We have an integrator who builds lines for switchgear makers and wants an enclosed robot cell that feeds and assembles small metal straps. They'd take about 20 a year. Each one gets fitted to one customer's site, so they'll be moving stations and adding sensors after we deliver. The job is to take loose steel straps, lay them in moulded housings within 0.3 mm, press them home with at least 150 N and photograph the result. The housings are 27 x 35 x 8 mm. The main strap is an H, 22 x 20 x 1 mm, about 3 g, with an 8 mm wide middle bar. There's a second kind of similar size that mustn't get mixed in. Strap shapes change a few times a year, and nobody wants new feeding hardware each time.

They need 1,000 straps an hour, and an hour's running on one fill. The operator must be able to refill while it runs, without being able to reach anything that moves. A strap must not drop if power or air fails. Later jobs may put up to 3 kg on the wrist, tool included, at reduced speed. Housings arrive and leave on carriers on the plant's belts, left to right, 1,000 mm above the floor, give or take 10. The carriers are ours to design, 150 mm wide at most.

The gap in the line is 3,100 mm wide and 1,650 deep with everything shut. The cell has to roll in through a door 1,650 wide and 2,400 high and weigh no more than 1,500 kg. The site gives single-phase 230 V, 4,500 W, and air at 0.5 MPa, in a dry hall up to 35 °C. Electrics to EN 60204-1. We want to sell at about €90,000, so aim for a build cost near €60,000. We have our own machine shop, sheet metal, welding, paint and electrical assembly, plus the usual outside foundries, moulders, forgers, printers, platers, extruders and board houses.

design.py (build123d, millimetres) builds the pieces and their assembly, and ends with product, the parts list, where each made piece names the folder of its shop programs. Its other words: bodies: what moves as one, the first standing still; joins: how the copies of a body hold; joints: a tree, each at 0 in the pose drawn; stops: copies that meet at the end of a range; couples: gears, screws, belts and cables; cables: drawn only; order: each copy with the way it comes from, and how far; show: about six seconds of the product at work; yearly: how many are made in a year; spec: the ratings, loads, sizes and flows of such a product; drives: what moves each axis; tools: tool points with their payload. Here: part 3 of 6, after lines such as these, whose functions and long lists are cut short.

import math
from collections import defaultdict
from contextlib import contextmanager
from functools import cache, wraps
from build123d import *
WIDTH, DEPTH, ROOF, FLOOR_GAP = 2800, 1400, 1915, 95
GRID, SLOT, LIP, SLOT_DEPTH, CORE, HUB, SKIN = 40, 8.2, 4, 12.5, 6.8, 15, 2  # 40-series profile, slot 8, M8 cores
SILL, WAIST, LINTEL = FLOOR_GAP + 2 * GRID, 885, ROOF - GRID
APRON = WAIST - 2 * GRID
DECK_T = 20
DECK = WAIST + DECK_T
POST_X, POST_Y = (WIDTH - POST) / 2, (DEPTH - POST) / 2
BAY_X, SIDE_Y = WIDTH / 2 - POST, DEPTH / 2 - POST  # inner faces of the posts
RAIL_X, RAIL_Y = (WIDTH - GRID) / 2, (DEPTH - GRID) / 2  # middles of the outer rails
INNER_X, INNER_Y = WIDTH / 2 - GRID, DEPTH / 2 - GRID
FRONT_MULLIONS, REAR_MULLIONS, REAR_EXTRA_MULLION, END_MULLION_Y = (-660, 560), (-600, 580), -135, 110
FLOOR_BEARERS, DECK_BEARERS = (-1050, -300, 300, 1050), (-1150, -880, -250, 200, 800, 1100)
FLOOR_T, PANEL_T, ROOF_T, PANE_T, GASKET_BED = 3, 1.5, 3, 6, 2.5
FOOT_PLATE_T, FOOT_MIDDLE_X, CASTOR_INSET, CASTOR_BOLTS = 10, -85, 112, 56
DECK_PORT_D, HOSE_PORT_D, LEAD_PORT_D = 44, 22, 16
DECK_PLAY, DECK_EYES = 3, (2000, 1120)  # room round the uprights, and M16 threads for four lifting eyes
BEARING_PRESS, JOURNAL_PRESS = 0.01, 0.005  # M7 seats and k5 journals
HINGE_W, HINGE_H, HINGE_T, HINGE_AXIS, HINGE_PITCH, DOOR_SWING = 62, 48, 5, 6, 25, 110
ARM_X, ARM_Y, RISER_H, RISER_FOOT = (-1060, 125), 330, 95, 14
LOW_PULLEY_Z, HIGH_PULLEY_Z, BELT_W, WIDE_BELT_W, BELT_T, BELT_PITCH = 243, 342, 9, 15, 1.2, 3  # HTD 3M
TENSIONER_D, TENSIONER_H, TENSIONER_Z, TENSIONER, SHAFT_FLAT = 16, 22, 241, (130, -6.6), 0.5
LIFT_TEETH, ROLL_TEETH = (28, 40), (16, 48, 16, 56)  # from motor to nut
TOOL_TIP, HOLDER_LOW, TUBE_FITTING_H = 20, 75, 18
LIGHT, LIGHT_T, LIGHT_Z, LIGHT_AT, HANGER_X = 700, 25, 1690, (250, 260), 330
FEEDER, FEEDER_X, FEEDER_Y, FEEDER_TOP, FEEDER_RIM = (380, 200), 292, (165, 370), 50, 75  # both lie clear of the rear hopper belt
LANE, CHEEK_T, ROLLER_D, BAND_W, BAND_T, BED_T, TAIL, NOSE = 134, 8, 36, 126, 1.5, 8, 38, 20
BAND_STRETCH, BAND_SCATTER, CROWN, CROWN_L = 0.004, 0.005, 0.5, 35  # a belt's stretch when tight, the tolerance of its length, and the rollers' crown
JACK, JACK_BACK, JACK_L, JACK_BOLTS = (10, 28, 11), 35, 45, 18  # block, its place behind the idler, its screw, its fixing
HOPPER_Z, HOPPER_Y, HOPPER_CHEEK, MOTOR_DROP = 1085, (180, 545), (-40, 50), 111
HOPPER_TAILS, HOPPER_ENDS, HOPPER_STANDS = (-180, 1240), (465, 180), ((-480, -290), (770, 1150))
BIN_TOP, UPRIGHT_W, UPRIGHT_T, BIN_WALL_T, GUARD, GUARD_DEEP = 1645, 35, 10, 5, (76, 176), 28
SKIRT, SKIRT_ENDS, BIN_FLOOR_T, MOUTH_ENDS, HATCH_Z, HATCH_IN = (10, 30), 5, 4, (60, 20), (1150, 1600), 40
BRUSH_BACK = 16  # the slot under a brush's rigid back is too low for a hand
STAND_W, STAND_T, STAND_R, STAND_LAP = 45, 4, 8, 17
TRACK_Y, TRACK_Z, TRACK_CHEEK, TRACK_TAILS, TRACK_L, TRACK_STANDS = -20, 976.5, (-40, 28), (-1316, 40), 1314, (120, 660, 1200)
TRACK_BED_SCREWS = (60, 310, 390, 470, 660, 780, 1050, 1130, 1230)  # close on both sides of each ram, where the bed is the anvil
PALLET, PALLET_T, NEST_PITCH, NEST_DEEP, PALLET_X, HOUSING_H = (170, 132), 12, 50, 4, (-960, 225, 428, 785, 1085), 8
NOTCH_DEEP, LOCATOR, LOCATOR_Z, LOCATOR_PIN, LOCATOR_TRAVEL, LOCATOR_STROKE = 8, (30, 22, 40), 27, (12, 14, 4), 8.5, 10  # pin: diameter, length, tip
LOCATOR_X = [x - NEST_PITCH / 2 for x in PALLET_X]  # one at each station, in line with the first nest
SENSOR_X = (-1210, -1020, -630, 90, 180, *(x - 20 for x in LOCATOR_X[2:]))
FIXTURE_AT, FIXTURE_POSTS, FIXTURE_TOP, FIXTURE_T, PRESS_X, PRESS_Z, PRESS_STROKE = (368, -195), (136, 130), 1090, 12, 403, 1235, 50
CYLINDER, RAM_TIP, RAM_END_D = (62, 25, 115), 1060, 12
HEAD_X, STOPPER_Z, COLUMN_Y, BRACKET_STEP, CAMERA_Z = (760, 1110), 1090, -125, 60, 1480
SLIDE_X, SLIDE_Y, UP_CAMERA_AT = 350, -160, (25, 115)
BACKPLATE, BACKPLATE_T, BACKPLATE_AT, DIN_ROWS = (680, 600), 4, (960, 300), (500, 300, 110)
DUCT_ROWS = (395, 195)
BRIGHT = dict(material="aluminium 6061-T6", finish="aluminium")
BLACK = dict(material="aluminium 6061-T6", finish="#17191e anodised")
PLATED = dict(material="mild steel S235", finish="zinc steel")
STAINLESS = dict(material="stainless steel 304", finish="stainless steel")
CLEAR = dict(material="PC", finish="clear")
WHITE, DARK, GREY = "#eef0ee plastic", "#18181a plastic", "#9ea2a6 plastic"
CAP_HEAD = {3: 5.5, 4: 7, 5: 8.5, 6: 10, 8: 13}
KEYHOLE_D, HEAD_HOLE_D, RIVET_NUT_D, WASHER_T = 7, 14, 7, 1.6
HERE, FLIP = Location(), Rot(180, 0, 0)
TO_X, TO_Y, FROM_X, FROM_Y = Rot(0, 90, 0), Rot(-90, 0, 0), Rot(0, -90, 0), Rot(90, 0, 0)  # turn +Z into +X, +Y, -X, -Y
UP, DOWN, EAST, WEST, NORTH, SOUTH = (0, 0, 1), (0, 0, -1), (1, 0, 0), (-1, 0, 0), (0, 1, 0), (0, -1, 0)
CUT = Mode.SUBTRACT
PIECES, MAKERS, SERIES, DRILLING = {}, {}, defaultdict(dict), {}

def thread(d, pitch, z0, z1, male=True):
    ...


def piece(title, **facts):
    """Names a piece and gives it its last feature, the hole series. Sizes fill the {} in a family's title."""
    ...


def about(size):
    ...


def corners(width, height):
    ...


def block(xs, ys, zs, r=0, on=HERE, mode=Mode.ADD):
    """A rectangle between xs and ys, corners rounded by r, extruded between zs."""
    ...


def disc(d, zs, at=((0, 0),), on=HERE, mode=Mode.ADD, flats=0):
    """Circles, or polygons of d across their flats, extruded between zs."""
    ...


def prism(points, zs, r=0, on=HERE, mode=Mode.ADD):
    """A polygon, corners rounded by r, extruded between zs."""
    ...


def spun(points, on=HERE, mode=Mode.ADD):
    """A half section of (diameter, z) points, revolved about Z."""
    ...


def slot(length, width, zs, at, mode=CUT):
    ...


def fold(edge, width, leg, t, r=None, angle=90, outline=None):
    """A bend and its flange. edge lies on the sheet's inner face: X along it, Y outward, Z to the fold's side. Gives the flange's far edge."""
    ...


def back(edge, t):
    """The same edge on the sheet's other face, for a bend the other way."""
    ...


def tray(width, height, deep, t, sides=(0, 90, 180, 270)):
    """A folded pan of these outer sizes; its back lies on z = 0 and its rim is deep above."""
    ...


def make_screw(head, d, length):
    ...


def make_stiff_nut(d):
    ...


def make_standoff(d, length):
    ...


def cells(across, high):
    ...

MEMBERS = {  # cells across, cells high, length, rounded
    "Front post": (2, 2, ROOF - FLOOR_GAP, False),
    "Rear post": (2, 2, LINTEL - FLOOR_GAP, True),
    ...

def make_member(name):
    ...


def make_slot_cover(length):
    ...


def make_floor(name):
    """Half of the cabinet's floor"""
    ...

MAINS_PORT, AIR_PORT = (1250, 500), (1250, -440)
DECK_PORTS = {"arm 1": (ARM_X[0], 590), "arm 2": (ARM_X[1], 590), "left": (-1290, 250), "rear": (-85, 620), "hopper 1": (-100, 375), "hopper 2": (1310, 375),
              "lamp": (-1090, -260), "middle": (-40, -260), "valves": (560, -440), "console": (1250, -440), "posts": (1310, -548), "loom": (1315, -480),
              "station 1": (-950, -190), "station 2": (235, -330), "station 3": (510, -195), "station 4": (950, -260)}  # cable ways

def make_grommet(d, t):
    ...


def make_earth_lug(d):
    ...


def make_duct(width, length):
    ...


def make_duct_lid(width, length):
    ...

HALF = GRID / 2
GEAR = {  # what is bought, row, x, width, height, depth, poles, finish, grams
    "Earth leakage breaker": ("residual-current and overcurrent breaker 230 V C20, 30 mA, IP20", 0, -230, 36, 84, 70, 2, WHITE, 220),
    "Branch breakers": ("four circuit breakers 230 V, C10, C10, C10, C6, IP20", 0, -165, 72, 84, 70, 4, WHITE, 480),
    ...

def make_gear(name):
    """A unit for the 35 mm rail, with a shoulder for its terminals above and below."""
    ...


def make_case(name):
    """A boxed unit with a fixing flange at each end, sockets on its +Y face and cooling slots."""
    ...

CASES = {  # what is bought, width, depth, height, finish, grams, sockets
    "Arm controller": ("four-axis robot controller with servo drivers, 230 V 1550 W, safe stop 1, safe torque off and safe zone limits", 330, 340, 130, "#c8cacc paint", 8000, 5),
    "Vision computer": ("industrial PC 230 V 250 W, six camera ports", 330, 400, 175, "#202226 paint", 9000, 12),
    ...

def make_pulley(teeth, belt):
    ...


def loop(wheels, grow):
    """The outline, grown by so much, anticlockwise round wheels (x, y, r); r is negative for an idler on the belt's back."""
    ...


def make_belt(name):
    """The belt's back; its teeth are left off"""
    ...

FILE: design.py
@piece("Nozzle", bought="sprung vacuum nozzle M5 with seal and 6 mm silicone cup", finish="#26282c paint", grams=18, threads=[thread(5, 0.8, 0, 7)])
def make_nozzle():
    low = TOOL_TIP - HOLDER_LOW
    with BuildPart() as part:
        spun([(2, 7), (5, 7), (5, 0), (10, 0), (10, -22), (6, -23), (6, low + 6), (4, low + 4), (6, low), (2, low + 1)])
        disc(12, (-6, 0), flats=6)
        disc(2, (-7, 1), mode=CUT)
    return part.part


# ================================================================ belt conveyors: X from the drive roller to the far end, Z up
def take_up(length):
    """How far the idler moves each way from where a belt of nominal length is tight."""
    return math.ceil(BAND_SCATTER * length) + 2


def conveyor_cheek(length, heights, lobe=False):
    """A side plate in its own plane, with the idler's tensioning slot."""
    zs = about(CHEEK_T)
    block((-TAIL, length), heights, zs, r=3)
    if lobe:
        block(about(2 * TAIL), (-MOTOR_DROP - TAIL - 2, heights[0] + 6), zs, r=3)
        disc(29, zs, at=[(0, -MOTOR_DROP)], mode=CUT)  # the motor shifts in it to tension its belt
    slot(8.2 + 2 * take_up(length), 8.2, zs, [(length - NOSE, 0)])


@piece("Hopper cheek {}", **BLACK)
def make_hopper_cheek(length):
    with BuildPart() as part:
        conveyor_cheek(length, HOPPER_CHEEK)
    return part.part


@piece("Motor cheek {}", **BLACK)
def make_motor_cheek(length):
    with BuildPart() as part:
        conveyor_cheek(length, HOPPER_CHEEK, lobe=True)
    return part.part


@piece("{} track cheek", **BLACK)
def make_track_cheek(name):
    with BuildPart() as part:
        conveyor_cheek(TRACK_L, TRACK_CHEEK)
        half = LOCATOR_PIN[0] / 2 + 0.5
        for x in on_track(LOCATOR_X, name == "Right") if name != "Rear" else ():
            block((x - half, x + half), (LOCATOR_Z - half, LOCATOR_Z + 2 * half), about(CHEEK_T), r=half - 0.5, mode=CUT)  # a locating pin's way
    return part.part


def on_track(xs, number):
    """Those of xs that lie along this track, from its drive roller."""
    return [x - TRACK_TAILS[number] for x in xs if (x > 0) == number]


@piece("Jack block", **BLACK)
def make_jack_block():
    """Its screw pushes on the head of the idler's clamp screw, to tension and track the belt."""
    with BuildPart() as part:
        block(about(JACK[0]), (0, JACK[2]), about(JACK[1]))
    return part.part


@piece("Lane skirt {}", **BLACK)
def make_lane_skirt(length):
    """Covers a hopper belt's edge, half a strap's thickness above it"""
    with BuildPart() as part:
        block(about(SKIRT[0]), (-SKIRT[1], 0), (SKIRT_ENDS, length - SKIRT_ENDS))
    return part.part


@piece("Belt bed {}", **BRIGHT)
def make_belt_bed(length):
    with BuildPart() as part:
        block((22, length - NOSE - 29), about(LANE), (-BED_T, 0))
    return part.part


@piece("Conveyor belt {}", bought=lambda length: f"endless PU belt {BAND_W} x {round((2 * (length - NOSE) + math.pi * ROLLER_D) / (1 + BAND_STRETCH))}", finish="#202124 plastic", material="TPU", grams=lambda length: length // 2)
def make_conveyor_belt(length):
    rollers = [(x, 0, ROLLER_D / 2) for x in (0, length - NOSE)]
    with BuildPart() as part:
        extrude(loop(rollers, BAND_T), BAND_W / 2, dir=UP, both=True)
        extrude(loop(rollers, 0), BAND_W / 2, dir=UP, both=True, mode=CUT)
    return part.part


ROLLER_END, ROLLER_FLAT, ROLLER_TIP, FLAT = LANE / 2 - 1.5, LANE / 2 + 9, LANE / 2 + 30, 1


def crowned(face):
    """A roller's rim from end to end: level in the middle and tapered at both ends, so that the belt centres itself."""
    half = [(ROLLER_D, face - CROWN_L), (ROLLER_D - CROWN, face - 0.5), (ROLLER_D - CROWN - 1, face)]
    return [(d, -z) for d, z in half[::-1]] + half


@piece("Drive roller", material="aluminium 7075-T6", finish="aluminium")
def make_drive_roller():
    face, journal, d = ROLLER_END - 1, LANE / 2 + 6, 12 + JOURNAL_PRESS
    with BuildPart() as part:
        spun([(0, -journal), (d - 1, -journal), (d, 0.5 - journal), (d, -ROLLER_END), (15, -ROLLER_END), (15, -face), *crowned(face),
              (15, face), (15, ROLLER_END), (d, ROLLER_END), (d, journal - 0.5), (d - 1, journal),
              (8, journal), (8, ROLLER_TIP - 0.5), (7, ROLLER_TIP), (0, ROLLER_TIP)])
        block((4 - FLAT, 5), about(8), (ROLLER_FLAT, ROLLER_TIP), mode=CUT)  # for the set screw
    return part.part


ROLLER_BEARING, IDLER = "flanged ball bearing F6901, 12 x 24 x 6", "crowned conveyor roller 36 x 129 with ball bearings, axle tapped M8"


@piece("Roller bearing outer", bought=ROLLER_BEARING, finish="steel", grams=9)
def make_roller_bearing_outer():
    with BuildPart() as part:
        spun([(16, 0), (26.5, 0), (26.5, 1.5), (24, 1.5), (24, 5.7), (23.4, 6), (16, 6)])
    return part.part


@piece("Roller bearing inner", bought=ROLLER_BEARING, finish="steel", grams=4)
def make_roller_bearing_inner():
    with BuildPart() as part:
        spun([(12, 0), (15.8, 0), (15.8, 6), (12, 6)])
    return part.part


@piece("Idler axle", bought=IDLER, finish="steel", grams=170)
def make_idler_axle():
    with BuildPart() as part:
        disc(15, about(LANE))
        disc(22, about(LANE - 30))
    return part.part


@piece("Idler", bought=IDLER, finish="aluminium", grams=160)
def make_idler():
    with BuildPart() as part:
        spun([(0, 1 - ROLLER_END), *crowned(ROLLER_END - 1), (0, ROLLER_END - 1)])
        disc(15.1, about(LANE), mode=CUT)
        disc(22.4, about(LANE - 29.8), mode=CUT)
    return part.part


HOPPER_MOTOR, TRACK_MOTOR = "brushless gear motor 24 V 30 W, 100:1, 3 N m", "brushless gear motor 24 V 60 W, 25:1, 4 N m, with lantern and coupling"


@piece("Hopper motor", bought=HOPPER_MOTOR, finish="#1c1d20 paint", grams=1000)
def make_hopper_motor():
    with BuildPart() as part:
        block(about(60), about(60), (-44, 0), r=5)
        spun([(0, -44), (58, -44), (58, -108), (52, -114), (0, -114)])
        disc(25.8, (0, 3))
        disc(8.1, (-30, 3), mode=CUT)
        disc(20.4, (-25.1, -14.9), mode=CUT)
    return part.part


@piece("Hopper motor shaft", bought=HOPPER_MOTOR, finish="steel", grams=50)
def make_hopper_motor_shaft():
    with BuildPart() as part:
        disc(8, (-29, 30))
        block((4 - FLAT, 5), about(8), (8, 30), mode=CUT)
        disc(20, (-25, -15))
    return part.part


@piece("Track motor", bought=TRACK_MOTOR, finish="#1c1d20 paint", grams=1700)
def make_track_motor():
    with BuildPart() as part:
        block(about(70), (-26, 38), (0, 6), r=5)
        for x in about(36):
            block((x - 3, x + 3), about(40), (6, 30))
        block(about(70), about(70), (30, 72), r=6)
        spun([(0, 72), (68, 72), (68, 132), (60, 138), (40, 138), (40, 141), (0, 141)])
        disc(24, (0, 6), mode=CUT)
        disc(10.1, (30, 60), mode=CUT)
        disc(20.4, (44.9, 55.1), mode=CUT)
    return part.part


@piece("Track motor shaft", bought=TRACK_MOTOR, finish="steel", grams=90)
def make_track_motor_shaft():
    with BuildPart() as part:
        spun([(8, 7), (20, 7), (20, 28), (10, 28), (10, 45), (20, 45), (20, 55), (0, 55), (0, 24), (8, 24)])
    return part.part


@piece("{} stand", material="aluminium 5052-H32", finish="aluminium")
def make_stand(name):
    with BuildPart() as part:
        block(about(STAND_W), about(LANE - 2 * (STAND_T + STAND_R)), (0, STAND_T))
        for turn in (0, 180):
            fold(Rot(0, 0, turn) * Pos(0, LANE / 2 - STAND_T - STAND_R, STAND_T), STAND_W, STAND_H[name] - STAND_T - STAND_R, STAND_T, r=STAND_R)
    return part.part


STAND_H = {"Hopper": HOPPER_Z + HOPPER_CHEEK[0] + STAND_LAP - DECK, "Track": TRACK_Z + TRACK_CHEEK[0] + STAND_LAP - DECK}


@piece("Belt guard", material="steel DC01", finish="#e6e8e4 paint")
def make_belt_guard():
    with BuildPart() as part:
        tray(*GUARD, GUARD_DEEP + PANEL_T, PANEL_T)
    return part.part


CHUTE_SLOPE, HOOD_REACH, SIDE_SLOPE, SIDE_CHUTE_L, SIDE_CHUTE_AT = 45, 78, 30, 180, (-66, -12)


@piece("{}", **STAINLESS)
def make_chute(name):
    """A channel whose cheeks reach back over the conveyor's side plates."""
    length, outline = {"Chute": (76, [(-38, 0), (38, 0), (38, 6), (-66, 27), (-86, 23), (-86, 7), (-38, 7)]),
                       "Hood": (80, [(-40, 0), (40, 0), (40, HOOD_REACH + 40), (-40, HOOD_REACH + 40)])}[name]
    half = LANE / 2 + CHEEK_T - PANEL_T
    with BuildPart() as part:
        block(about(length), about(2 * half), (-PANEL_T, 0))
        fold(Pos(0, half), length, 0, PANEL_T, outline=outline)
        fold(Rot(0, 0, 180) * Pos(0, half), length, 0, PANEL_T, outline=[(-x, y) for x, y in outline[::-1]])
    return part.part


@piece("Side chute", **STAINLESS)
def make_side_chute():
    """Hangs in the hood, scrapes the belt's end and leads the parts forward into the rear feeder; X runs down its slope."""
    half, middle = HOOD_REACH / 2 - 2 * PANEL_T, SIDE_CHUTE_L / 2
    outline = [(x - middle, y) for x, y in ((0, 0), (SIDE_CHUTE_L, 0), (SIDE_CHUTE_L, 20), (137, 20), (115, 58), (87, 58), (0, 8))]
    with BuildPart() as part:
        block((0, SIDE_CHUTE_L), about(2 * half), (-PANEL_T, 0))
        fold(Pos(middle, half), SIDE_CHUTE_L, 0, PANEL_T, outline=outline)
        fold(Pos(middle, -half) * Rot(0, 0, 180), SIDE_CHUTE_L, 0, PANEL_T, outline=[(-x, y) for x, y in outline[::-1]])
    return part.part


# ---------------------------------------------------------------- loading bays: X from the arm toward the wall, Y as in the cell
# The parts lie only in the two troughs, 30 mm deep: 2.2 l or 43 N on the longest, which takes 34 N of the belt's 67 N to draw.
# The clear walls and lid carry no parts. They fence the bay off from the arms, so that it is filled through the rear pane while the cell runs.
CHEEK_TOP = HOPPER_Z + HOPPER_CHEEK[1]
BIN_LOW, BIN_Y, MOUTH = CHEEK_TOP + BIN_FLOOR_T, (HOPPER_Y[0] - LANE / 2 - CHEEK_T, RAIL_Y - PANE_T / 2 - 2), LANE - 2 * SKIRT[0]
UPRIGHT_Y = (BIN_Y[0] + BIN_WALL_T + UPRIGHT_T / 2, INNER_Y - 15)


def bin_ends(number):
    return ARM_X[number] + HOPPER_ENDS[0], HOPPER_TAILS[number] - 15


def bin_plan(length, t):
    """The outline of floor and lid, notched for the mullion."""
    block((-BIN_WALL_T, length + BIN_WALL_T), BIN_Y, (0, t), r=3)
    block((-20, 17), (INNER_Y - 1, DEPTH / 2), (0, t), r=4, mode=CUT)


@piece("Bin upright", **BRIGHT)
def make_bin_upright():
    with BuildPart() as part:
        block(about(UPRIGHT_W), about(UPRIGHT_T), (0, BIN_TOP - BIN_LOW))
    return part.part


@piece("Bin side {}", **CLEAR)
def make_bin_side(length):
    with BuildPart() as part:
        block((0.5, length - 0.5), (BIN_LOW + 0.5, BIN_TOP - 0.5), (0, BIN_WALL_T), r=3)
    return part.part


@piece("Bin {}", **CLEAR)
def make_bin_end(name):
    """The front ends at a mullion, the back at the pane."""
    with BuildPart() as part:
        block((BIN_Y[0], BIN_Y[1] if name == "back" else INNER_Y - 1), (BIN_LOW + 0.5, BIN_TOP - 0.5), (0, BIN_WALL_T), r=3)
    return part.part


@piece("Bin lid {}", **CLEAR)
def make_bin_lid(length):
    with BuildPart() as part:
        bin_plan(length, BIN_WALL_T)
    return part.part


@piece("Bin floor {}", material="mild steel S235", finish="#17191e paint")
def make_bin_floor(length):
    """Closes the bay from wall to wall, but for a mouth over the level run of each belt."""
    with BuildPart() as part:
        bin_plan(length, BIN_FLOOR_T)
        for y in HOPPER_Y:
            block((MOUTH_ENDS[0], length - MOUTH_ENDS[1]), (y - MOUTH / 2, y + MOUTH / 2), (0, BIN_FLOOR_T), r=2, mode=CUT)
    return part.part


@piece("Lane brush", bought="nylon strip brush 113 x 34 in an angle holder", finish=DARK, material="PA6", grams=30)
def make_lane_brush():
    """Closes a trough's end. At the outlet it holds the heap back and lets one layer of straps through"""
    with BuildPart() as part:
        block((-16, 8), about(MOUTH - 1), (0, 3))
        block((2, 8), about(MOUTH - 1), (-BRUSH_BACK, 0))
        block((3, 7), about(MOUTH - 1), (-BIN_FLOOR_T - SKIRT[1], -BRUSH_BACK))
    return part.part


# ================================================================ feeders, lights and cameras
VISION_FEEDER = "vibrating vision feeder 380 x 200 with backlight, 24 V 60 W"


@piece("Feeder", bought=VISION_FEEDER, finish="#4a4c50 paint", grams=7000)
def make_feeder():
    with BuildPart() as part:
        block(about(FEEDER[0] - 16), about(FEEDER[1] - 16), (0, FEEDER_TOP - 14), r=8)
    return part.part


@piece("Feeder plate", bought=VISION_FEEDER, finish="#eef0c8 plastic", material="acetal (POM)", grams=900)
def make_feeder_plate():
    with BuildPart() as part:
        block(about(FEEDER[0] - 10), about(FEEDER[1] - 10), (FEEDER_TOP - 14, FEEDER_TOP), r=3)
    return part.part


@piece("Feeder rim", bought=VISION_FEEDER, finish="clear", material="PC", grams=400)
def make_feeder_rim():
    with BuildPart() as part:
        block(*map(about, FEEDER), (FEEDER_TOP - 14, FEEDER_RIM), r=8)
        block(about(FEEDER[0] - 10), about(FEEDER[1] - 10), (FEEDER_TOP - 14, FEEDER_RIM), r=3, mode=CUT)
        block((-68, -63), (0, FEEDER[1] / 2), (FEEDER_TOP, FEEDER_RIM))
    return part.part


LAMP = "LED area light 700 x 700 with camera hole, 24 V 70 W"


@piece("Light frame", bought=LAMP, finish="aluminium", grams=4500)
def make_light_frame():
    with BuildPart() as part:
        block(about(LIGHT), about(LIGHT), (0, LIGHT_T))
        block(about(LIGHT + 2), about(LIGHT + 2), (7, 13), mode=CUT)
        block(about(LIGHT - 8), about(LIGHT - 8), (7, 13))
        block(about(LIGHT - 60), about(LIGHT - 20), (0, 5), mode=CUT)
        disc(44, (0, LIGHT_T), mode=CUT)
    return part.part

@piece("Diffuser", bought=LAMP, finish="#fbfdff plastic", material="acrylic", grams=2500)
def make_diffuser():
    with BuildPart() as part:
        block(about(LIGHT - 60), about(LIGHT - 20), (0, 5))
        disc(44, (0, 5), mode=CUT)
    return part.part


@piece("Camera", bought="GigE camera 2592 x 1944 with C-mount lens, PoE 4 W", finish="#1d2a38 paint", grams=190)
def make_camera():
    """Its underside lies on z = 0 and it looks along -Y."""
    with BuildPart() as part:
        block(about(29), (0, 44), (0, 29), r=2)
        spun([(0, 0), (26, 0), (26, 8), (29, 9), (29, 30), (27, 31), (27, 36), (29, 37), (29, 52), (24, 52), (24, 49), (0, 49)], on=Pos(0, 0, 14.5) * FROM_Y)
        block(about(16), (44, 56), (8, 21))
    return part.part


@piece("Camera angle", material="aluminium 5052-H32", finish="aluminium")
def make_camera_angle():
    with BuildPart() as part:
        block(about(44), (-36, 0), (0, 3))
        fold(Pos(0, 0, 3), 44, 96, 3, r=4)
    return part.part


@piece("Upward camera", bought="upward GigE camera with prism and ring light, 24 V 10 W", finish="#1c1d20 paint", grams=900)
def make_upward_camera():
    with BuildPart() as part:
        block(about(110), about(56), (0, 4), r=5)
        block(about(70), about(56), (4, 50), r=4)
        spun([(0, 50), (70, 50), (70, 70), (62, 70), (36, 56), (0, 56)])
    return part.part


@piece("Pallet", **BRIGHT)
def make_pallet():
    """Two nests for the housings that take the straps. A pin in its V notch presses it against the rear side plate"""
    front, x = LANE / 2 - PALLET[1], -NEST_PITCH / 2
    with BuildPart() as part:
        block(about(PALLET[0]), (front, LANE / 2), (0, PALLET_T), r=10)
        prism([(x, front + NOTCH_DEEP), (x - 2 * NOTCH_DEEP, front - NOTCH_DEEP), (x + 2 * NOTCH_DEEP, front - NOTCH_DEEP)], (0, PALLET_T), r=2.5, mode=CUT)
        for x in about(NEST_PITCH):
            block((x - 13.6, x + 13.6), about(35.2), (PALLET_T - NEST_DEEP, PALLET_T), r=4, mode=CUT)  # 0.1 mm round a housing of 27 x 35
    return part.part


PIN_CYLINDER = "flat air cylinder, bore 16, stroke 10, spring return, with flange and reed switch"
PIN_BACK = LOCATOR_PIN[1] + LOCATOR_PIN[2] / 2 + LOCATOR_TRAVEL - NOTCH_DEEP - (LANE - PALLET[1]) - CHEEK_T  # its rod's end at rest, outside the side plate


@piece("Locator", bought=PIN_CYLINDER, finish="#17191e anodised", material="aluminium", grams=70)
def make_locator():
    """Z runs outward from the track's side plate"""
    with BuildPart() as part:
        block(about(LOCATOR[0]), about(LOCATOR[1]), (0, LOCATOR[2]), r=2)
        block(about(LOCATOR[0]), (-26, 0), (0, 5), r=2)
        spun([(0, 0), (13, 0), (13, 8), (8.05, 8), (8.05, 20), (16, 20), (16, 26 + LOCATOR_STROKE), (0, 26 + LOCATOR_STROKE)], mode=CUT)
    return part.part


@piece("Locator rod", bought=PIN_CYLINDER, finish="chrome", grams=20)
def make_locator_rod():
    with BuildPart() as part:
        disc(8, (PIN_BACK, 20 + LOCATOR_STROKE))
        disc(15.9, (20 + LOCATOR_STROKE, 26 + LOCATOR_STROKE))
    return part.part


@piece("Locating pin", material="stainless steel 303", finish="stainless steel", threads=[thread(5, 0.8, 2, 8)])
def make_locating_pin():
    """Its 90 degree cone finds a pallet's notch from 6 mm either side"""
    d, length, tip = LOCATOR_PIN
    with BuildPart() as part:
        spun([(0, 8), (3.8, 8), (5, 7.4), (5, 2), (3.8, 2), (3.8, 0), (d, 0), (d, (d - tip) / 2 - length), (tip, -length), (0, -length)])
    return part.part


@piece("Housing", bought="moulded housing, the customer's part", finish=DARK, material="PA6", prop=True, grams=6)
def make_housing():
    with BuildPart() as part:
        block(about(27), about(35), (0, HOUSING_H), r=4)
    return part.part


@piece("Strap", bought="H-shaped strap, the customer's part", finish="steel", prop=True, grams=2)
def make_strap():
    with BuildPart() as part:
        block(about(22), about(20), (0, 1))
        for y in about(14):
            block(about(8), (y - 3, y + 3), (0, 1), mode=CUT)
    return part.part


SENSOR, SENSOR_DROP = "fibre-optic pallet sensor with amplifier, 24 V", 8


@piece("Pallet sensor", bought=SENSOR, finish="#b8d4e4 plastic", material="ABS", grams=30)
def make_pallet_sensor():
    top = TRACK_CHEEK[1] + SENSOR_DROP
    with BuildPart() as part:
        block((-30, 18), about(16), (0, 10), r=3)
        block(about(3), (0, top + 3), (0, 3))  # fibre
        block(about(3), (top, top + 3), (1 - CHEEK_T, 0))  # its head looks across the side plate at the pallets
    return part.part


@piece("Sensor lamp", bought=SENSOR, finish="#30e040 plastic", material="PC", grams=2)
def make_sensor_lamp():
    with BuildPart() as part:
        block((18, 28), about(14), (0, 10), r=3)
    return part.part


@piece("Outlet sensor", bought="diffuse light sensor on a bracket, 24 V", finish="#2a2c30 plastic", material="PBT-GF30", grams=25)
def make_outlet_sensor():
    """Looks over a rear hopper belt's side plate, and tells when the trough has run empty."""
    with BuildPart() as part:
        block(about(28), (-8, 36), (0, 3), r=3)
        block(about(12), (16, 36), (-20, 0), r=2)
    return part.part


JOG_BOX = "jog box with seven lit buttons, 24 V"
JOG_BUTTONS = {"Green": ((-14, 106), (14, 106), (0, 92)), "Blue": ((-14, 78), (14, 78)), "Red": ((-14, 52), (14, 52), (0, 39))}


@piece("Jog box", bought=JOG_BOX, finish="#14161c paint", grams=450)
def make_jog_box():
    with BuildPart() as part:
        block(about(66), (0, 50), (0, 120), r=4)
        block(about(96), (8, 42), (0, 3), r=4)
    return part.part


@piece("{} button", bought=JOG_BOX, finish=lambda colour: {"Green": "#28c8a0", "Blue": "#1858c8", "Red": "#e02838"}[colour] + " plastic", material="PC", grams=2)
def make_jog_button(colour):
    with BuildPart() as part:
        spun([(0, 0), (11, 0), (10, 4), (0, 5)])
    return part.part


@piece("Vacuum tank", bought="twin vacuum reservoir 2 x 0.05 l with filters and foot", finish="aluminium", grams=300)
def make_vacuum_tank():
    with BuildPart() as part:
        block(about(60), about(76), (0, 3), r=4)
        block(about(40), about(20), (3, 12))
        spun([(0, -62), (30, -62), (40, -56), (40, -34), (37, -33), (37, 33), (40, 34), (40, 56), (30, 62), (0, 62)], on=Pos(0, 0, 26) * TO_X)
    return part.part


@piece("Valve manifold", bought="valve manifold 24 V: five 5/2 valves, dump valve, twelve inputs, and two separately fed vacuum ejectors, each with check valve, vacuum switch and latching release valve", finish="#d4d8d8 paint", grams=1100)
def make_valve_manifold():
    with BuildPart() as part:
        block(about(150), about(60), (0, 14), r=3)
        with Locations((0, 0, 26)), GridLocations(14, 1, 8, 1):
            Box(12, 84, 24)
    return part.part


# ================================================================ press fixture and tool heads
@piece("Fixture base", **BRIGHT)
def make_fixture_base():
    with BuildPart() as part:
        block(about(FIXTURE_POSTS[0] + 76), about(FIXTURE_POSTS[1] + 40), (0, FIXTURE_T), r=5)
    return part.part


@piece("Fixture post", **BRIGHT)
def make_fixture_post():
    with BuildPart() as part:
        block(about(30), about(30), (0, FIXTURE_TOP - DECK - FIXTURE_T))
    return part.part


@piece("Fixture top", **BRIGHT)
def make_fixture_top():
    with BuildPart() as part:
        block((-128, 100), about(FIXTURE_POSTS[1] + 40), (0, FIXTURE_T), r=5)
    return part.part


@piece("Pressure switch", bought="pressure switch with display, G1/8, 24 V", finish="#d8d4dc paint", grams=180)
def make_pressure_switch():
    with BuildPart() as part:
        block(about(36), (-96, 8), (0, 22), r=3)
    return part.part


SLIDE_TABLE, SLIDE_H = "air cylinder with slide table, twin bore 20, stroke 50, wide ball guide for 45 N m, with reed switches", 98


@piece("Slide body", bought=SLIDE_TABLE, finish="#cdd2d6 paint", grams=1900)
def make_slide_body():
    with BuildPart() as part:
        block(about(170), about(96), (0, 10), r=4)
        block(about(140), about(64), (10, SLIDE_H - 12), r=3)
        prism([(-21, SLIDE_H - 12), (21, SLIDE_H - 12), (27, SLIDE_H - 4), (-27, SLIDE_H - 4)], about(140), on=TO_X * Rot(0, 0, 90))
        block((-10, 10 + PRESS_STROKE), about(10), (SLIDE_H - 14, SLIDE_H), mode=CUT)
        block((-56, 20), (-32, -28), (36, 70), mode=CUT)
        disc(12, (32, 46), at=[(x, 52) for x in (34, 56)], on=FROM_Y)
    return part.part


@piece("Slide table", bought=SLIDE_TABLE, finish="aluminium", grams=600)
def make_slide_table():
    with BuildPart() as part:
        block((-70, 90), about(64), (SLIDE_H - 11.9, SLIDE_H + 10), r=3)
        prism([(-21.1, SLIDE_H - 12), (21.1, SLIDE_H - 12), (27.2, SLIDE_H - 3.9), (-27.2, SLIDE_H - 3.9)], about(200), on=TO_X * Rot(0, 0, 90), mode=CUT)
        block(about(20), about(9), (SLIDE_H - 13, SLIDE_H))
    return part.part


CYLINDER_Y = TRACK_Y - CYLINDER[1] / 2  # the face on which the upright cylinders hang
BRIDGE_Z = FIXTURE_TOP + FIXTURE_T + SLIDE_H + 10


@piece("Press bridge", **PLATED)
def make_press_bridge():
    """The ram stands 140 mm beside the guide: 28 N m at 200 N, and the bridge gives 0.06 mm."""
    with BuildPart() as part:
        block(about(CYLINDER[0]), (SLIDE_Y - 32 - CYLINDER_Y, 0), (0, FIXTURE_T), r=3)
    return part.part


@piece("Press upright", **BRIGHT)
def make_press_upright():
    with BuildPart() as part:
        block(about(60), (-15, 0), (0, PRESS_Z + CYLINDER[2] - BRIDGE_Z - FIXTURE_T))
    return part.part


TWIN_ROD = "twin-rod air cylinder, bore 16, stroke 50, with reed switches"
RODS = [(x, CYLINDER[1] / 2) for x in about(30)]


@piece("Cylinder", bought=TWIN_ROD, finish="#d3d8dc paint", grams=380)
def make_cylinder():
    with BuildPart() as part:
        block(about(CYLINDER[0]), (0, CYLINDER[1]), (0, CYLINDER[2]), r=2)
        disc(8.1, (0, 30), at=RODS, mode=CUT)
        disc(16, (30, 42 + PRESS_STROKE), at=RODS, mode=CUT)
        disc(10, (CYLINDER[0] / 2, CYLINDER[0] / 2 + 14), at=[(-z, CYLINDER[1] / 2) for z in (20, 100)], on=TO_X)
    return part.part


@piece("Cylinder rods", bought=TWIN_ROD, finish="chrome", grams=170)
def make_cylinder_rods():
    with BuildPart() as part:
        block(about(CYLINDER[0] - 2), (0.5, CYLINDER[1] - 0.5), (-13, -1), r=2)
        disc(8, (-1, 30 + PRESS_STROKE), at=RODS)
        disc(15.9, (30 + PRESS_STROKE, 42 + PRESS_STROKE), at=RODS)
    return part.part


@piece("Ram {}", material="stainless steel 303", finish="stainless steel", threads=[thread(8, 1.25, 2.5, 10)])
def make_ram(length):
    with BuildPart() as part:
        spun([(0, 10), (6.4, 10), (8, 9.2), (8, 2.5), (6.2, 2.5), (6.2, 0), (16, 0), (16, 14 - length), (RAM_END_D, 10 - length), (RAM_END_D, 0.5 - length), (RAM_END_D - 1, -length), (0, -length)])
    return part.part


@piece("Column foot", **BRIGHT)
def make_column_foot():
    with BuildPart() as part:
        block(about(50), (-70, 24), (0, FIXTURE_T), r=5)
    return part.part


BRACKET_REACH, BRACKET_T = CYLINDER_Y - COLUMN_Y - GRID / 2, 5


@piece("Head bracket", **PLATED)
def make_head_bracket():
    """A Z section from the column's face, z = 0, out over the track."""
    t, r = BRACKET_T, 1.2 * BRACKET_T
    with BuildPart() as part:
        block(about(CYLINDER[2]), (-GRID / 2, 12), (0, t))
        web = fold(Pos(0, 12, t), CYLINDER[2], BRACKET_REACH - 2 * (t + r), t, r=r)
        fold(back(web, t), CYLINDER[2], BRACKET_STEP + 31 - 12 - t - 2 * r, t, r=r)
    return part.part


# ================================================================ putting together
AT, PLACE, BODIES = defaultdict(list), {}, defaultdict(list, frame=[])
ORDER, JOINS, JOINTS, STOPS, COUPLES, DRIVES, TOOLS, CABLES = [], [], [], [], [], [], [], []
BENCH = [dict(frame=HERE, body="frame", steps=ORDER)]
PROFILES, KEYS, HINGES = [], [], []
ALONG_X, ALONG_Y = TO_X * Rot(0, 0, 90), Rot(0, 180, 0) * TO_Y  # a profile's Z along X or Y, its Y up
WALLS = {"front": Pos(0, -DEPTH / 2) * FROM_Y, "rear": Pos(0, DEPTH / 2) * Rot(0, 0, 180) * FROM_Y,
         "left": Pos(-WIDTH / 2, 0) * Rot(0, 0, -90) * FROM_Y, "right": Pos(WIDTH / 2, 0) * Rot(0, 0, 90) * FROM_Y}  # X right, Y up, Z outward


def here(place=HERE):
    return BENCH[-1]["frame"] * place


def point(*xyz):
    return [round(v, 3) + 0 for v in here(Pos(*xyz)).position]


def heading(way, place=HERE):
    return [round(v, 5) + 0 for v in here(place * Pos(*way)).position - here(place).position]


@contextmanager
def within(frame=HERE, body=None):
    """What follows is placed in this frame, and on this body."""
    BENCH.append(dict(BENCH[-1], frame=here(frame), body=body or BENCH[-1]["body"]))
    yield
    BENCH.pop()


@contextmanager
def aside(name, way, travel):
    """What follows is built on the bench, and then brought in from way."""
    steps, name = [], f"{name} {1 + sum(s.get('group', '').rpartition(' ')[0] == name for s in ORDER)}"
    BENCH.append(dict(BENCH[-1], steps=steps))
    yield steps
    BENCH.pop()
    ORDER.append({"group": name, "steps": steps})
    step(["@" + name], way, travel)


def step(names, way, travel):
    """way is a direction, a list of straight moves from the place outward, or how a band is laid in place."""
    how = {"in_place": way} if isinstance(way, str) else {"path": [heading(move) for move in way]} if isinstance(way, list) else {"from": heading(way), "travel": travel}
    BENCH[-1]["steps"].append({"put": names, **how})


def copy(name, place, body=None):
    AT[name].append(here(place))
    title = f"{name}-{len(AT[name])}"
    PLACE[title] = here(place)
    BODIES[body or BENCH[-1]["body"]].append(title)
    return title


def put(name, *places, way=UP, travel=100, body=None):
    names = [copy(name, place, body) for place in places or [HERE]]
    step(names, way, travel)
    return names[0] if len(places) < 2 else names


def unit(*parts, at=HERE, way=UP, travel=100):
    """The parts of one bought unit; each is a name, or (name, body), or (name, body, place)."""
    parts = [(p, None, HERE) if isinstance(p, str) else (*p, HERE)[:3] for p in parts]
    names = [copy(name, at * place, body) for name, body, place in parts]
    step(names, way, travel)
    return names


def drill(title, place, role, d, reach):
    """Asks a copy's piece for a hole along -Z of place: clear, sunk, tap, ream, or a plain bore."""
    own = PLACE[title].inverse() * here(place)
    key = (role, d, *(round(v, 2) + 0 for v in (*own.position, *Plane(own).z_dir)))
    SERIES[title.rpartition("-")[0]][key] = (own, role, d, reach)


def screw(head, d, length, spots, through=(), into=None, on=HERE, way=UP):
    """Screws at spots of the frame on, heads toward its +Z, with their holes in the copies that they pass and enter."""
    places = [on * Pos(*spot) for spot in spots]
    with within(on):
        names = [copy(make_screw.kind(head, d, length), Pos(*spot)) for spot in spots]
        step(names, way, length + 5)
    for k, place in enumerate(places):
        for n, title in enumerate([through] if isinstance(through, str) else through):
            drill(title, place, "sunk" if head == "Sunk" and not n else "clear", d, length)
        if into:
            drill(into if isinstance(into, str) else into[k], place, "tap", d, length)
    return names


def bolt(d, length, grip, spots, through, on=HERE, way=DOWN):
    """Button screws with stiff nuts; way is that of the nuts."""
    screw("Button", d, length, spots, through, on=on)
    with within(on):
        put(make_stiff_nut.kind(d), *[Pos(*spot, -grip) * FLIP for spot in spots], way=way, travel=12)


def join(how, one, *others):
    JOINS.extend([one, other, how] for other in others)


def joint(name, kind, on, moves, at=(0, 0, 0), axis=UP, **more):
    JOINTS.append({"name": name, "type": kind, "on": on, "moves": moves, "at": point(*at), "axis": heading(axis), **more})


def stop(name, ends, one, other):
    STOPS.extend({"joint": name, "at": at, "between": [one, other]} for at in ends)


def drive(name, by, rated, peak, speed, **more):
    DRIVES.append({"joint": name, "by": list(by), "rated": rated, "peak": peak, "speed": speed, **more})


def belted(follower, driver, between, belt):
    COUPLES.append({"follows": follower, "drive": driver, "between": between, "belt": belt})


# ---------------------------------------------------------------- profiles and what fastens to them
def member(name, place, way=UP, travel=100, ends=(0, 1)):
    """A profile with its end screws started in the cores; their heads slide along the slot of the next profile."""
    across, high, length, _ = MEMBERS[name]
    with aside(name.lower(), way, travel) as steps:
        title = put(make_member.kind(name), place)
        for end in ends:
            face = place * (Pos(0, 0, length + LIP) if end else Pos(0, 0, -LIP) * FLIP)
            screw("Button", 8, 25, cells(across, high), into=title, on=face)
            KEYS.extend(here(face * Pos(*core)) for core in cells(across, high))
    PROFILES.append((title, name, steps))
    return title


def profile_at(place):
    """The profile that lies just under this face."""
    for title, name, steps in PROFILES:
        p = (PLACE[title].inverse() * place * Pos(0, 0, -1)).position
        across, high, length, _ = MEMBERS[name]
        if abs(p.X) < across * HALF and abs(p.Y) < high * HALF and 0 < p.Z < length:
            return title, name, steps
    raise LookupError(place)


def slot_nuts(spots, on=HERE, name="Slot nut"):
    """Nuts under spots of a profile's face; they are slid in from its end before it goes into the frame."""
    nuts = []
    for spot in spots:
        face = here(on * Pos(*spot))
        title, kind, steps = profile_at(face)
        along, out = Plane(PLACE[title]).z_dir, Plane(face).z_dir
        nuts.append(copy(name, here().inverse() * Location(Plane(face.position, x_dir=along.cross(out), z_dir=out)), "frame"))
        if len(steps) < 2 or "nut" not in steps[1]["put"][0]:
            steps.insert(1, {"put": [], "from": [round(v, 5) + 0 for v in along], "travel": MEMBERS[kind][2] + 30})
        steps[1]["put"].append(nuts[-1])
    return nuts


def slot_screws(head, length, grip, spots, through, on=HERE, way=UP):
    """M6 screws through something grip thick into slot nuts."""
    screw(head, 6, length, spots, through, slot_nuts(spots, on), on * Pos(0, 0, grip), way)


def slot_covers(wall, lines, upright):
    """Black strips in the outer slots; lines are (position, from, to). Hinges break them."""
    with within(WALLS[wall]):
        names = []
        for at, start, end in lines:
            breaks = sorted(z for w, x, z in HINGES if upright and w == wall and abs(x - at) < 1 and start < z < end)
            edges = [start, *(z + half for z in breaks for half in about(HINGE_H)), end]
            for a, b in zip(edges[::2], edges[1::2]):
                place = Pos(at, a) * ALONG_Y if upright else Pos(a, at) * Rot(0, 0, -90) * ALONG_Y
                names.append(copy(make_slot_cover.kind(b - a), place))
                join("snap", names[-1], profile_at(here(Pos(at, (a + b) / 2) if upright else Pos((a + b) / 2, at)))[0])
        step(names, UP, 20)


# ---------------------------------------------------------------- cabinet
LUGS = {}


def grommet(sheet, d, place, t=PANEL_T):
    with within(place):
        join("snap", put(make_grommet.kind(d, t), travel=t + 8), sheet)


def rivet_nuts(sheet, spots, on=HERE):
    with within(on):
        join("crimp", sheet, *put("Rivet nut", *[Pos(*spot) for spot in spots], travel=15))
        for spot in spots:
            drill(sheet, Pos(*spot), "bore", RIVET_NUT_D, FLOOR_T)


def earth_screw(name, into, d, length, place):
    with within(place):
        LUGS[name] = put(make_earth_lug.kind(d), travel=15)
        screw("Button", d, length, [(0, 0)], into=into, on=Pos(0, 0, 1))


def earth_stud(name, sheet, place):
    with within(place):
        join("weld", sheet, put("Earth stud", travel=15))
        LUGS[name] = put(make_earth_lug.kind(5), Pos(0, 0, 1), travel=15)
        put("Earth nut", Pos(0, 0, 2), travel=15)


def cased(name, place, base):
    with within(place):
        spots, thin = [(x, 0) for x in about(CASES[name][1] + 20)], "floor" in base
        if thin:
            rivet_nuts(base, spots)
        screw("Button", 5, 12, spots, put(make_case.kind(name), travel=200), None if thin else base, Pos(0, 0, 3))


def duct(width, length, into=None):
    base = put(make_duct.kind(width, length), travel=50)
    spots = [(0, y) for y in about(length - 120)]
    screw("Button", 4, 6, spots, base, into, Pos(0, 0, 2)) if into else slot_screws("Button", 12, 2, spots, base)
    put(make_duct_lid.kind(width, length), travel=20)


CABINET = Pos(*BACKPLATE_AT, SILL + FLOOR_T) * Rot(0, 0, 180) * FROM_Y
CONTROLLER_AT, COMPUTER_AT, ISLAND_AT = ((-800, 200), (300, 200)), (900, -330), (480, -400)


def build_cabinet(left, right):
    with within(CABINET):
        feet = [(x, 50) for x in (-300, 0, 300)]
        rivet_nuts(right, feet, TO_Y)
        with aside("backplate", NORTH, 700):
            plate = put("Backplate")
            for row, y in enumerate(DIN_ROWS):
                rail = put("Mounting rail", Pos(0, y))
                screw("Button", 4, 6, [(x, y) for x in about(500)], rail, plate, Pos(0, 0, 1))
                names = [copy(make_gear.kind(name), Pos(facts[2], y)) for name, facts in GEAR.items() if facts[1] == row]
                step(names, UP, 30)
                join("snap", rail, *names)
            earth_screw("backplate", plate, 4, 6, Pos(230, DIN_ROWS[2] - 70) * Rot(0, 0, 90))
            for y in DUCT_ROWS:
                with within(Pos(0, y) * Rot(0, 0, 90)):
                    duct(40, 500, plate)
        screw("Button", 5, 12, feet, plate, on=Pos(0, BACKPLATE_T) * TO_Y)
    for at, floor in zip(CONTROLLER_AT, (left, right)):
        cased("Arm controller", Pos(*at, SILL + FLOOR_T), floor)
    cased("Vision computer", Pos(*COMPUTER_AT, SILL + FLOOR_T), right)
    cased("Valve island", Pos(*ISLAND_AT, SILL + FLOOR_T), right)


# ---------------------------------------------------------------- lower frame and deck
def castor(plate, turn):
    fork = unit("Castor fork", "Castor wheel", at=Pos(CASTOR_INSET, 0, -FOOT_PLATE_T) * Rot(0, 0, turn), way=DOWN, travel=10)[0]
    screw("Button", 6, 12, corners(CASTOR_BOLTS, CASTOR_BOLTS), fork, plate, Pos(CASTOR_INSET, 0, -FOOT_PLATE_T - 4) * FLIP)


def foot(plate, turn=90):
    drill(plate, Pos(0, 0, -FOOT_PLATE_T) * FLIP, "tap", 16, 40)
    with aside("foot", DOWN, 45):
        unit("Foot", "Foot pad", at=Pos(0, 0, -FLOOR_GAP))
        put("Lock nut", Pos(0, 0, -FOOT_PLATE_T - 8), travel=55)
    castor(plate, turn)


def build_lower_frame():
    rail = lambda name, y, z, **how: member(name, Pos(-BAY_X, y, z + GRID) * ALONG_X, **how)
    slid = lambda x: dict(way=EAST, travel=WIDTH / 2 - x)
    rail("Front sill", -RAIL_Y, FLOOR_GAP)
    for x in FLOOR_BEARERS:
        member("Bearer", Pos(x, -INNER_Y, FLOOR_GAP + GRID) * ALONG_Y, **slid(x))
    rail("Rear sill", RAIL_Y, FLOOR_GAP, way=EAST, travel=WIDTH)
    floors = []
    for name, turn in (("Left", 180), ("Right", 0)):
        with within(Pos(0, 0, SILL) * Rot(0, 0, turn)):
            floors.append(put(make_floor.kind(name)))
            slot_screws("Button", 12, FLOOR_T, [(x, y) for x in FLOOR_BEARERS[2:] for y in about(1160)], floors[-1])
    with within(Pos(*MAINS_PORT, SILL + FLOOR_T)):
        threaded_through("Gland", 20, FLOOR_T)
    grommet(floors[1], HOSE_PORT_D, Pos(*AIR_PORT, SILL + FLOOR_T), FLOOR_T)
    build_cabinet(*floors)
    tops = []
    for xs, extra, y, name in ((FRONT_MULLIONS, (), -RAIL_Y, "Front waist rail"), (REAR_MULLIONS, (REAR_EXTRA_MULLION,), RAIL_Y, "Rear waist rail")):
        for x in xs:
            member("Lower mullion", Pos(x, y, SILL), **slid(x), ends=(0,))
        with aside("waist frame", UP, 60):  # the upper mullions are tightened on the bench, while their key holes are open
            rail(name, y, APRON)
            tops += [member("Upper mullion", Pos(x, y, WAIST), **slid(x), ends=(0,)) for x in sorted((*xs, *extra))]
    for x in DECK_BEARERS:
        member("Bearer", Pos(x, -INNER_Y, APRON + GRID) * ALONG_Y, **slid(x))
    for wall, xs in (("front", FRONT_MULLIONS), ("rear", [-x for x in REAR_MULLIONS])):
        for x in xs:
            with within(WALLS[wall] * Pos(x, APRON, -GRID) * Rot(0, 180, 0)):
                plate = put("Joining plate", travel=20)
                slot_screws("Button", 16, 5, [(0, -20), (0, -55)], plate)
                screw("Button", 6, 30, [(u, HALF) for u in about(36)], plate, profile_at(here(Pos(0, HALF)))[0], Pos(0, 0, 5))
    posts = []
    for x, y in corners(2 * POST_X, 2 * POST_Y):
        turn = {(False, False): 180, (True, False): 270, (True, True): 0, (False, True): 90}[x > 0, y > 0]
        posts.append(member("Rear post" if y > 0 else "Front post", Pos(x, y, FLOOR_GAP) * Rot(0, 0, turn), travel=WAIST, ends=()))
    for x in about(2 * RAIL_X):
        member("Side rail", Pos(x, -SIDE_Y, FLOOR_GAP + GRID) * ALONG_Y, travel=ROOF, ends=(0, 1))
        with aside("end frame", UP, ROOF - APRON + 20):
            member("Side rail", Pos(x, -SIDE_Y, APRON + GRID) * ALONG_Y)
            tops.append(member("Upper mullion", Pos(x, END_MULLION_Y, WAIST), way=NORTH, travel=DEPTH / 2, ends=(0,)))
    with within(Pos(BAY_X, SIDE_Y + HALF, 330) * FROM_X * Rot(0, 0, 90)):
        earth_screw("frame", slot_nuts([(0, 0)])[0], 6, 12, Rot(0, 0, 90))
    for wall in ("left", "right"):
        with within(WALLS[wall] * Pos(0, 0, -GRID) * Rot(0, 180, 0)):
            panel = put("End panel", way=NORTH, travel=800)
            slot_screws("Button", 12, PANEL_T, [(x, z) for x in about(900) for z in (SILL - HALF, APRON + HALF)], panel)
    for (x, y), post in zip(corners(2 * POST_X, 2 * POST_Y), posts):
        with within(Pos(x, y, FLOOR_GAP) * Rot(0, 0, 180 * (x > 0))):
            plate = put("Corner foot plate", way=DOWN, travel=30)
            screw("Sunk", 8, 35, cells(2, 2), plate, post, Pos(0, 0, -FOOT_PLATE_T) * FLIP)
            foot(plate)
    for side in (-1, 1):
        with within(Pos(FOOT_MIDDLE_X, side * (RAIL_Y - 35), FLOOR_GAP) * Rot(0, 0, 180)):
            plate = put("Middle foot plate", HERE if side < 0 else Pos(0, 0, -FOOT_PLATE_T) * FLIP, way=DOWN, travel=30)
            slot_screws("Button", 20, FOOT_PLATE_T, [(x, side * 35) for x in (-25, 55)], plate, FLIP)
            foot(plate, -90 * side)
    with within(Pos(0, 0, WAIST)):
        with aside("deck", UP, ROOF - WAIST + 30):
            deck = put("Deck")
            for at in DECK_PORTS.values():
                grommet(deck, DECK_PORT_D, Pos(*at, DECK_T), DECK_T)
            earth_screw("deck", deck, 5, 10, Pos(860, 150) * FLIP)
        slot_screws("Cap", 30, DECK_T, [(x, y) for x in DECK_BEARERS for y in (-620, 640)], deck)
        screw("Set", 16, 16, corners(*DECK_EYES), into=deck, on=Pos(0, 0, DECK_T))  # they plug the threads once the eyes are out
    return deck, posts, tops


# ---------------------------------------------------------------- conveyors
def outward(side):
    return TO_Y if side > 0 else FROM_Y


def set_screw(into, place, r, length=5, d=4):
    screw("Set", d, length, [(0, 0)], into=into, on=place * TO_X * Pos(0, 0, r))


def pulley(teeth, place, body, flat=SHAFT_FLAT, way=UP, belt=BELT_W):
    with within(place, body):
        name = put(make_pulley.kind(teeth, belt), way=way, travel=30)
        set_screw(name, Pos(0, 0, -4.5), 9 - flat)
    return name


def side_screws(length):
    return (60, *([length / 2] * (length > 600)), length - 84)


@contextmanager
def conveyor(name, length, cheeks, side, kind, stands, deck):
    """Side plates, bed, rollers and belt. side is that of the drive; the caller adds the motor to the first plate."""
    low, out, rollers = {"Hopper": HOPPER_CHEEK, "Track": TRACK_CHEEK}[kind][0], LANE / 2 + CHEEK_T, f"{name} roller"
    legs = []
    for x in stands:
        with within(Pos(x, 0, low + STAND_LAP - STAND_H[kind])):
            legs.append(put(make_stand.kind(kind)))
            screw("Button", 6, 16, [(0, y) for y in about(70)], legs[-1], deck, Pos(0, 0, STAND_T))
    inward, parts = (0, -side, 0), {}
    bed_screws = [(x, ROLLER_D / 2 - BED_T / 2) for x in (TRACK_BED_SCREWS if kind == "Track" else side_screws(length))]
    face = lambda s, proud=0: Pos(0, s * (out + proud)) * (FROM_Y if s < 0 else Rot(0, 0, 180) * FROM_Y)  # Y up, Z outward
    fix = lambda s, spots: [(-s * x, z) for x, z in spots]

    def bearing(s):
        return unit("Roller bearing outer", ("Roller bearing inner", rollers), at=Pos(0, s * ROLLER_END) * outward(s), way=inward, travel=12)

    def finish():
        near = parts["near"]
        bed = put(make_belt_bed.kind(length), Pos(0, 0, ROLLER_D / 2), way=inward, travel=30)
        screw("Button", 4, 20, fix(side, bed_screws), near, bed, face(side))
        axle, idler = unit("Idler axle", ("Idler", f"{name} idler"), at=Pos(length - NOSE, 0) * FROM_Y, way=inward, travel=30)
        belt = put(make_conveyor_belt.kind(length), FROM_Y, way="wound")
        far = put(cheeks[1], Pos(0, -side * (out - CHEEK_T / 2)) * FROM_Y, way=inward, travel=20)  # its seat is warmed to 70 C, to spare the balls
        screw("Button", 4, 20, fix(-side, bed_screws), far, bed, face(-side))
        for s, cheek, (outer, inner) in ((side, near, first), (-side, far, second)):
            drill(cheek, face(s), "ream", 24 - BEARING_PRESS, CHEEK_T)
            join("press", cheek, outer)
            join("press", roller, inner)
        joint(name, "hinge", "frame", rollers, axis=NORTH)
        joint(f"{name} idler", "hinge", "frame", f"{name} idler", at=(length - NOSE, 0, 0), axis=NORTH)
        belted(f"{name} idler", name, [idler, roller], belt)
        parts.update(far=far, axle=axle, belt=belt, roller=roller)

    def tension(over=()):
        for s, cheek in ((side, parts["near"]), (-side, parts["far"])):
            screw("Cap", 8, 20, fix(s, [(length - NOSE, 0)]), over, parts["axle"], face(s, PANEL_T * bool(over)))
            with within(face(s) * Pos(*fix(s, [(length - NOSE, 0)])[0]) * Rot(0, 0, 90 + 90 * s)):  # X toward the conveyor's end
                with aside("jack", UP, 20):
                    jack = put("Jack block", Pos(-JACK_BACK, 0) * FROM_Y)
                    screw("Hex", 5, JACK_L, [(0, 0)], into=jack, on=Pos(-CAP_HEAD[8] / 2 - JACK_L, 0, JACK[2] / 2) * FROM_X)  # threaded up to its head
                screw("Button", 4, 16, [(-JACK_BACK, y) for y in about(JACK_BOLTS)], jack, cheek, Pos(0, 0, JACK[2]))

    with aside(name, UP, 120):
        parts.update(near=put(cheeks[0], Pos(0, side * (out - CHEEK_T / 2)) * FROM_Y), finish=finish, tension=tension, face=face, fix=fix)
        # The roller and its bearings are pressed before the motor goes on, while an anvil reaches the first inner ring and the drive end.
        first = bearing(side)
        roller = put("Drive roller", outward(side) * Rot(0, 0, -90 if kind == "Track" else 90 + 90 * side), way=inward, travel=40, body=rollers)
        second = bearing(-side)
        yield parts
    for s, cheek in ((side, parts["near"]), (-side, parts["far"])):
        under_cheek = [(0, 0, -20), (-60 * s, 0, 0), (0, -25, 0), (0, 0, 100)] if kind == "Hopper" else DOWN
        bolt(6, 20, CHEEK_T + STAND_T, fix(s, [(x, low + STAND_LAP / 2) for x in stands]), (cheek,), face(s), under_cheek)
        for x, leg in zip(stands, legs):
            drill(leg, face(s) * Pos(-s * x, low + STAND_LAP / 2), "clear", 6, 20)


def build_locator(cheek):
    """The station's sensor halts the belt, the pin goes into the pallet's notch, and the belt runs on under it for the other stations."""
    name, seat = f"locator {len(AT['Locator']) + 1}", Pos(0, 0, PIN_BACK)
    with aside("locator", UP, 20):
        barrel, rod = unit("Locator", ("Locator rod", name))
        pin = put("Locating pin", seat, way=DOWN, travel=20, body=name)
        drill(pin, seat * Pos(0, LOCATOR_PIN[0] / 2, -7) * TO_Y, "bore", 3, LOCATOR_PIN[0])  # for a tommy bar
        drill(rod, seat * FLIP, "tap", 5, 8)
    screw("Button", 4, 12, [(x, -20) for x in about(18)], barrel, cheek, Pos(0, 0, 5))
    joint(name, "slide", "frame", name, at=(0, 0, 14), axis=DOWN, range=[0, LOCATOR_TRAVEL])
    stop(name, [0], rod, barrel)
    stop(name, [LOCATOR_TRAVEL], pin, f"Pallet-{len(AT['Locator'])}")
    drive(name, (barrel, rod), 90, 130, 200)


def build_track(number, deck):
    name, out = f"track {number + 1}", LANE / 2 + CHEEK_T
    cheeks = make_track_cheek.kind("Rear"), make_track_cheek.kind(("Left", "Right")[number])
    with within(Pos(TRACK_TAILS[number], TRACK_Y, TRACK_Z)):
        with conveyor(name, TRACK_L, cheeks, 1, "Track", TRACK_STANDS, deck) as parts:
            motor = unit("Track motor", ("Track motor shaft", f"{name} roller"), at=Pos(0, out) * TO_Y, way=NORTH, travel=30)
            screw("Sunk", 4, 16, [(-28, 18), (-28, -18), (28, -18)], parts["near"], motor[0], Pos(0, LANE / 2) * FROM_Y)  # flush, as the pallets slide along this face
            parts["finish"]()
            parts["tension"]()
            with within(body=f"{name} roller"):
                set_screw(motor[1], Pos(0, out + 15) * TO_Y * Rot(0, 0, -90), 10 - FLAT, 6)
            for x in on_track(SENSOR_X, number):
                with within(parts["face"](-1) * Pos(x, -SENSOR_DROP)):
                    sensor = unit("Pallet sensor", "Sensor lamp", travel=20)[0]
                    screw("Button", 3, 16, [(-22, 0), (10, 0)], sensor, parts["far"], Pos(0, 0, 10))
            for x in on_track(LOCATOR_X, number):
                with within(parts["face"](-1) * Pos(x, LOCATOR_Z)):
                    build_locator(parts["far"])
            drive(name, motor, 4, 8, 700)
    return parts["belt"]

def build_hopper_lane(name, place, length, side, stands, deck):
    cheeks, out = (make_motor_cheek.kind(length), make_hopper_cheek.kind(length)), LANE / 2 + CHEEK_T
    with within(place):
        with conveyor(name, length, cheeks, side, "Hopper", stands, deck) as parts:
            face, fix, near = parts["face"], parts["fix"], parts["near"]
            motor = unit("Hopper motor", ("Hopper motor shaft", f"{name} motor", Rot(0, 0, 90 + 90 * side)), at=Pos(0, side * LANE / 2, -MOTOR_DROP) * outward(side), way=(0, -side, 0), travel=40)
            with within(face(side) * Pos(0, -MOTOR_DROP)):
                put("Wide washer", *[Pos(*spot) for spot in corners(48, 48)], travel=10)
                screw("Button", 4, 16, corners(48, 48), into=motor[0], on=Pos(0, 0, WASHER_T))
                for spot in corners(48, 48):
                    drill(near, Pos(*spot), "bore", 6.5, CHEEK_T)  # room to tension the belt
            parts["finish"]()
            skirts = []
            for s, cheek in ((side, near), (-side, parts["far"])):
                skirts.append(put(make_lane_skirt.kind(length), Pos(0, s * (LANE - SKIRT[0]) / 2, HOPPER_CHEEK[1]) * ALONG_X, travel=40))
                screw("Button", 4, 16, fix(s, [(x, HOPPER_CHEEK[1] - SKIRT[1] / 2) for x in side_screws(length)]), cheek, skirts[-1], face(s))
            wheels = [pulley(LIFT_TEETH[0], face(side, 10) * Pos(0, z), body, FLAT) for z, body in ((-MOTOR_DROP, f"{name} motor"), (0, f"{name} roller"))]
            belt = put(make_belt.kind("Hopper"), face(side, 11) * Rot(0, 0, -90), way="wound")
            with within(face(side)):
                spots = [(0, -38), (0, -72)]
                posts = put(make_standoff.kind(4, GUARD_DEEP), *[Pos(*spot) for spot in spots], travel=10)
                for spot in spots:
                    drill(near, Pos(*spot), "tap", 4, 6)
                guard = put("Belt guard", Pos(0, GUARD[1] / 2 - MOTOR_DROP - TAIL - 2, GUARD_DEEP + PANEL_T) * FLIP, travel=40)
                screw("Button", 4, 8, spots, guard, posts, Pos(0, 0, GUARD_DEEP + PANEL_T))
            if side > 0:
                parts["tension"]()
                chute = put(make_chute.kind("Chute"), Pos(length + 2, 0, -14) * Rot(0, CHUTE_SLOPE, 0) * Pos(38, 0), way=EAST, travel=60)
                for s, cheek in ((side, near), (-side, parts["far"])):
                    screw("Button", 4, 8, fix(s, [(length - 7, 15), (length - 14, 25)]), chute, cheek, face(s, PANEL_T))
            else:
                with aside("hood", EAST, 60):
                    hood = put(make_chute.kind("Hood"), Pos(length + HOOD_REACH, 0) * FROM_X)
                    chute = put("Side chute", Pos(length + HOOD_REACH / 2, *SIDE_CHUTE_AT) * Rot(0, 0, 90) * Rot(0, SIDE_SLOPE, 0), way=DOWN, travel=60)
                    bolt(3, 8, 2 * PANEL_T, [(22, y) for y in (20, 48)], (hood, chute), Pos(length + HOOD_REACH + PANEL_T, 0) * TO_X)
                parts["tension"](hood)  # the hood moves with the idler
                with within(face(side) * Pos(length - 125, HOPPER_CHEEK[1] - 12)):
                    screw("Button", 3, 8, [(u, 0) for u in about(16)], put("Outlet sensor", travel=25), near, Pos(0, 0, 3))
            joint(f"{name} motor", "hinge", "frame", f"{name} motor", at=(0, 0, -MOTOR_DROP), axis=NORTH)
            belted(f"{name} motor", name, wheels, belt)
            drive(name, motor, 1.3, 2.6, 180)  # the driver limits the torque to what the toothed belt bears
    return skirts
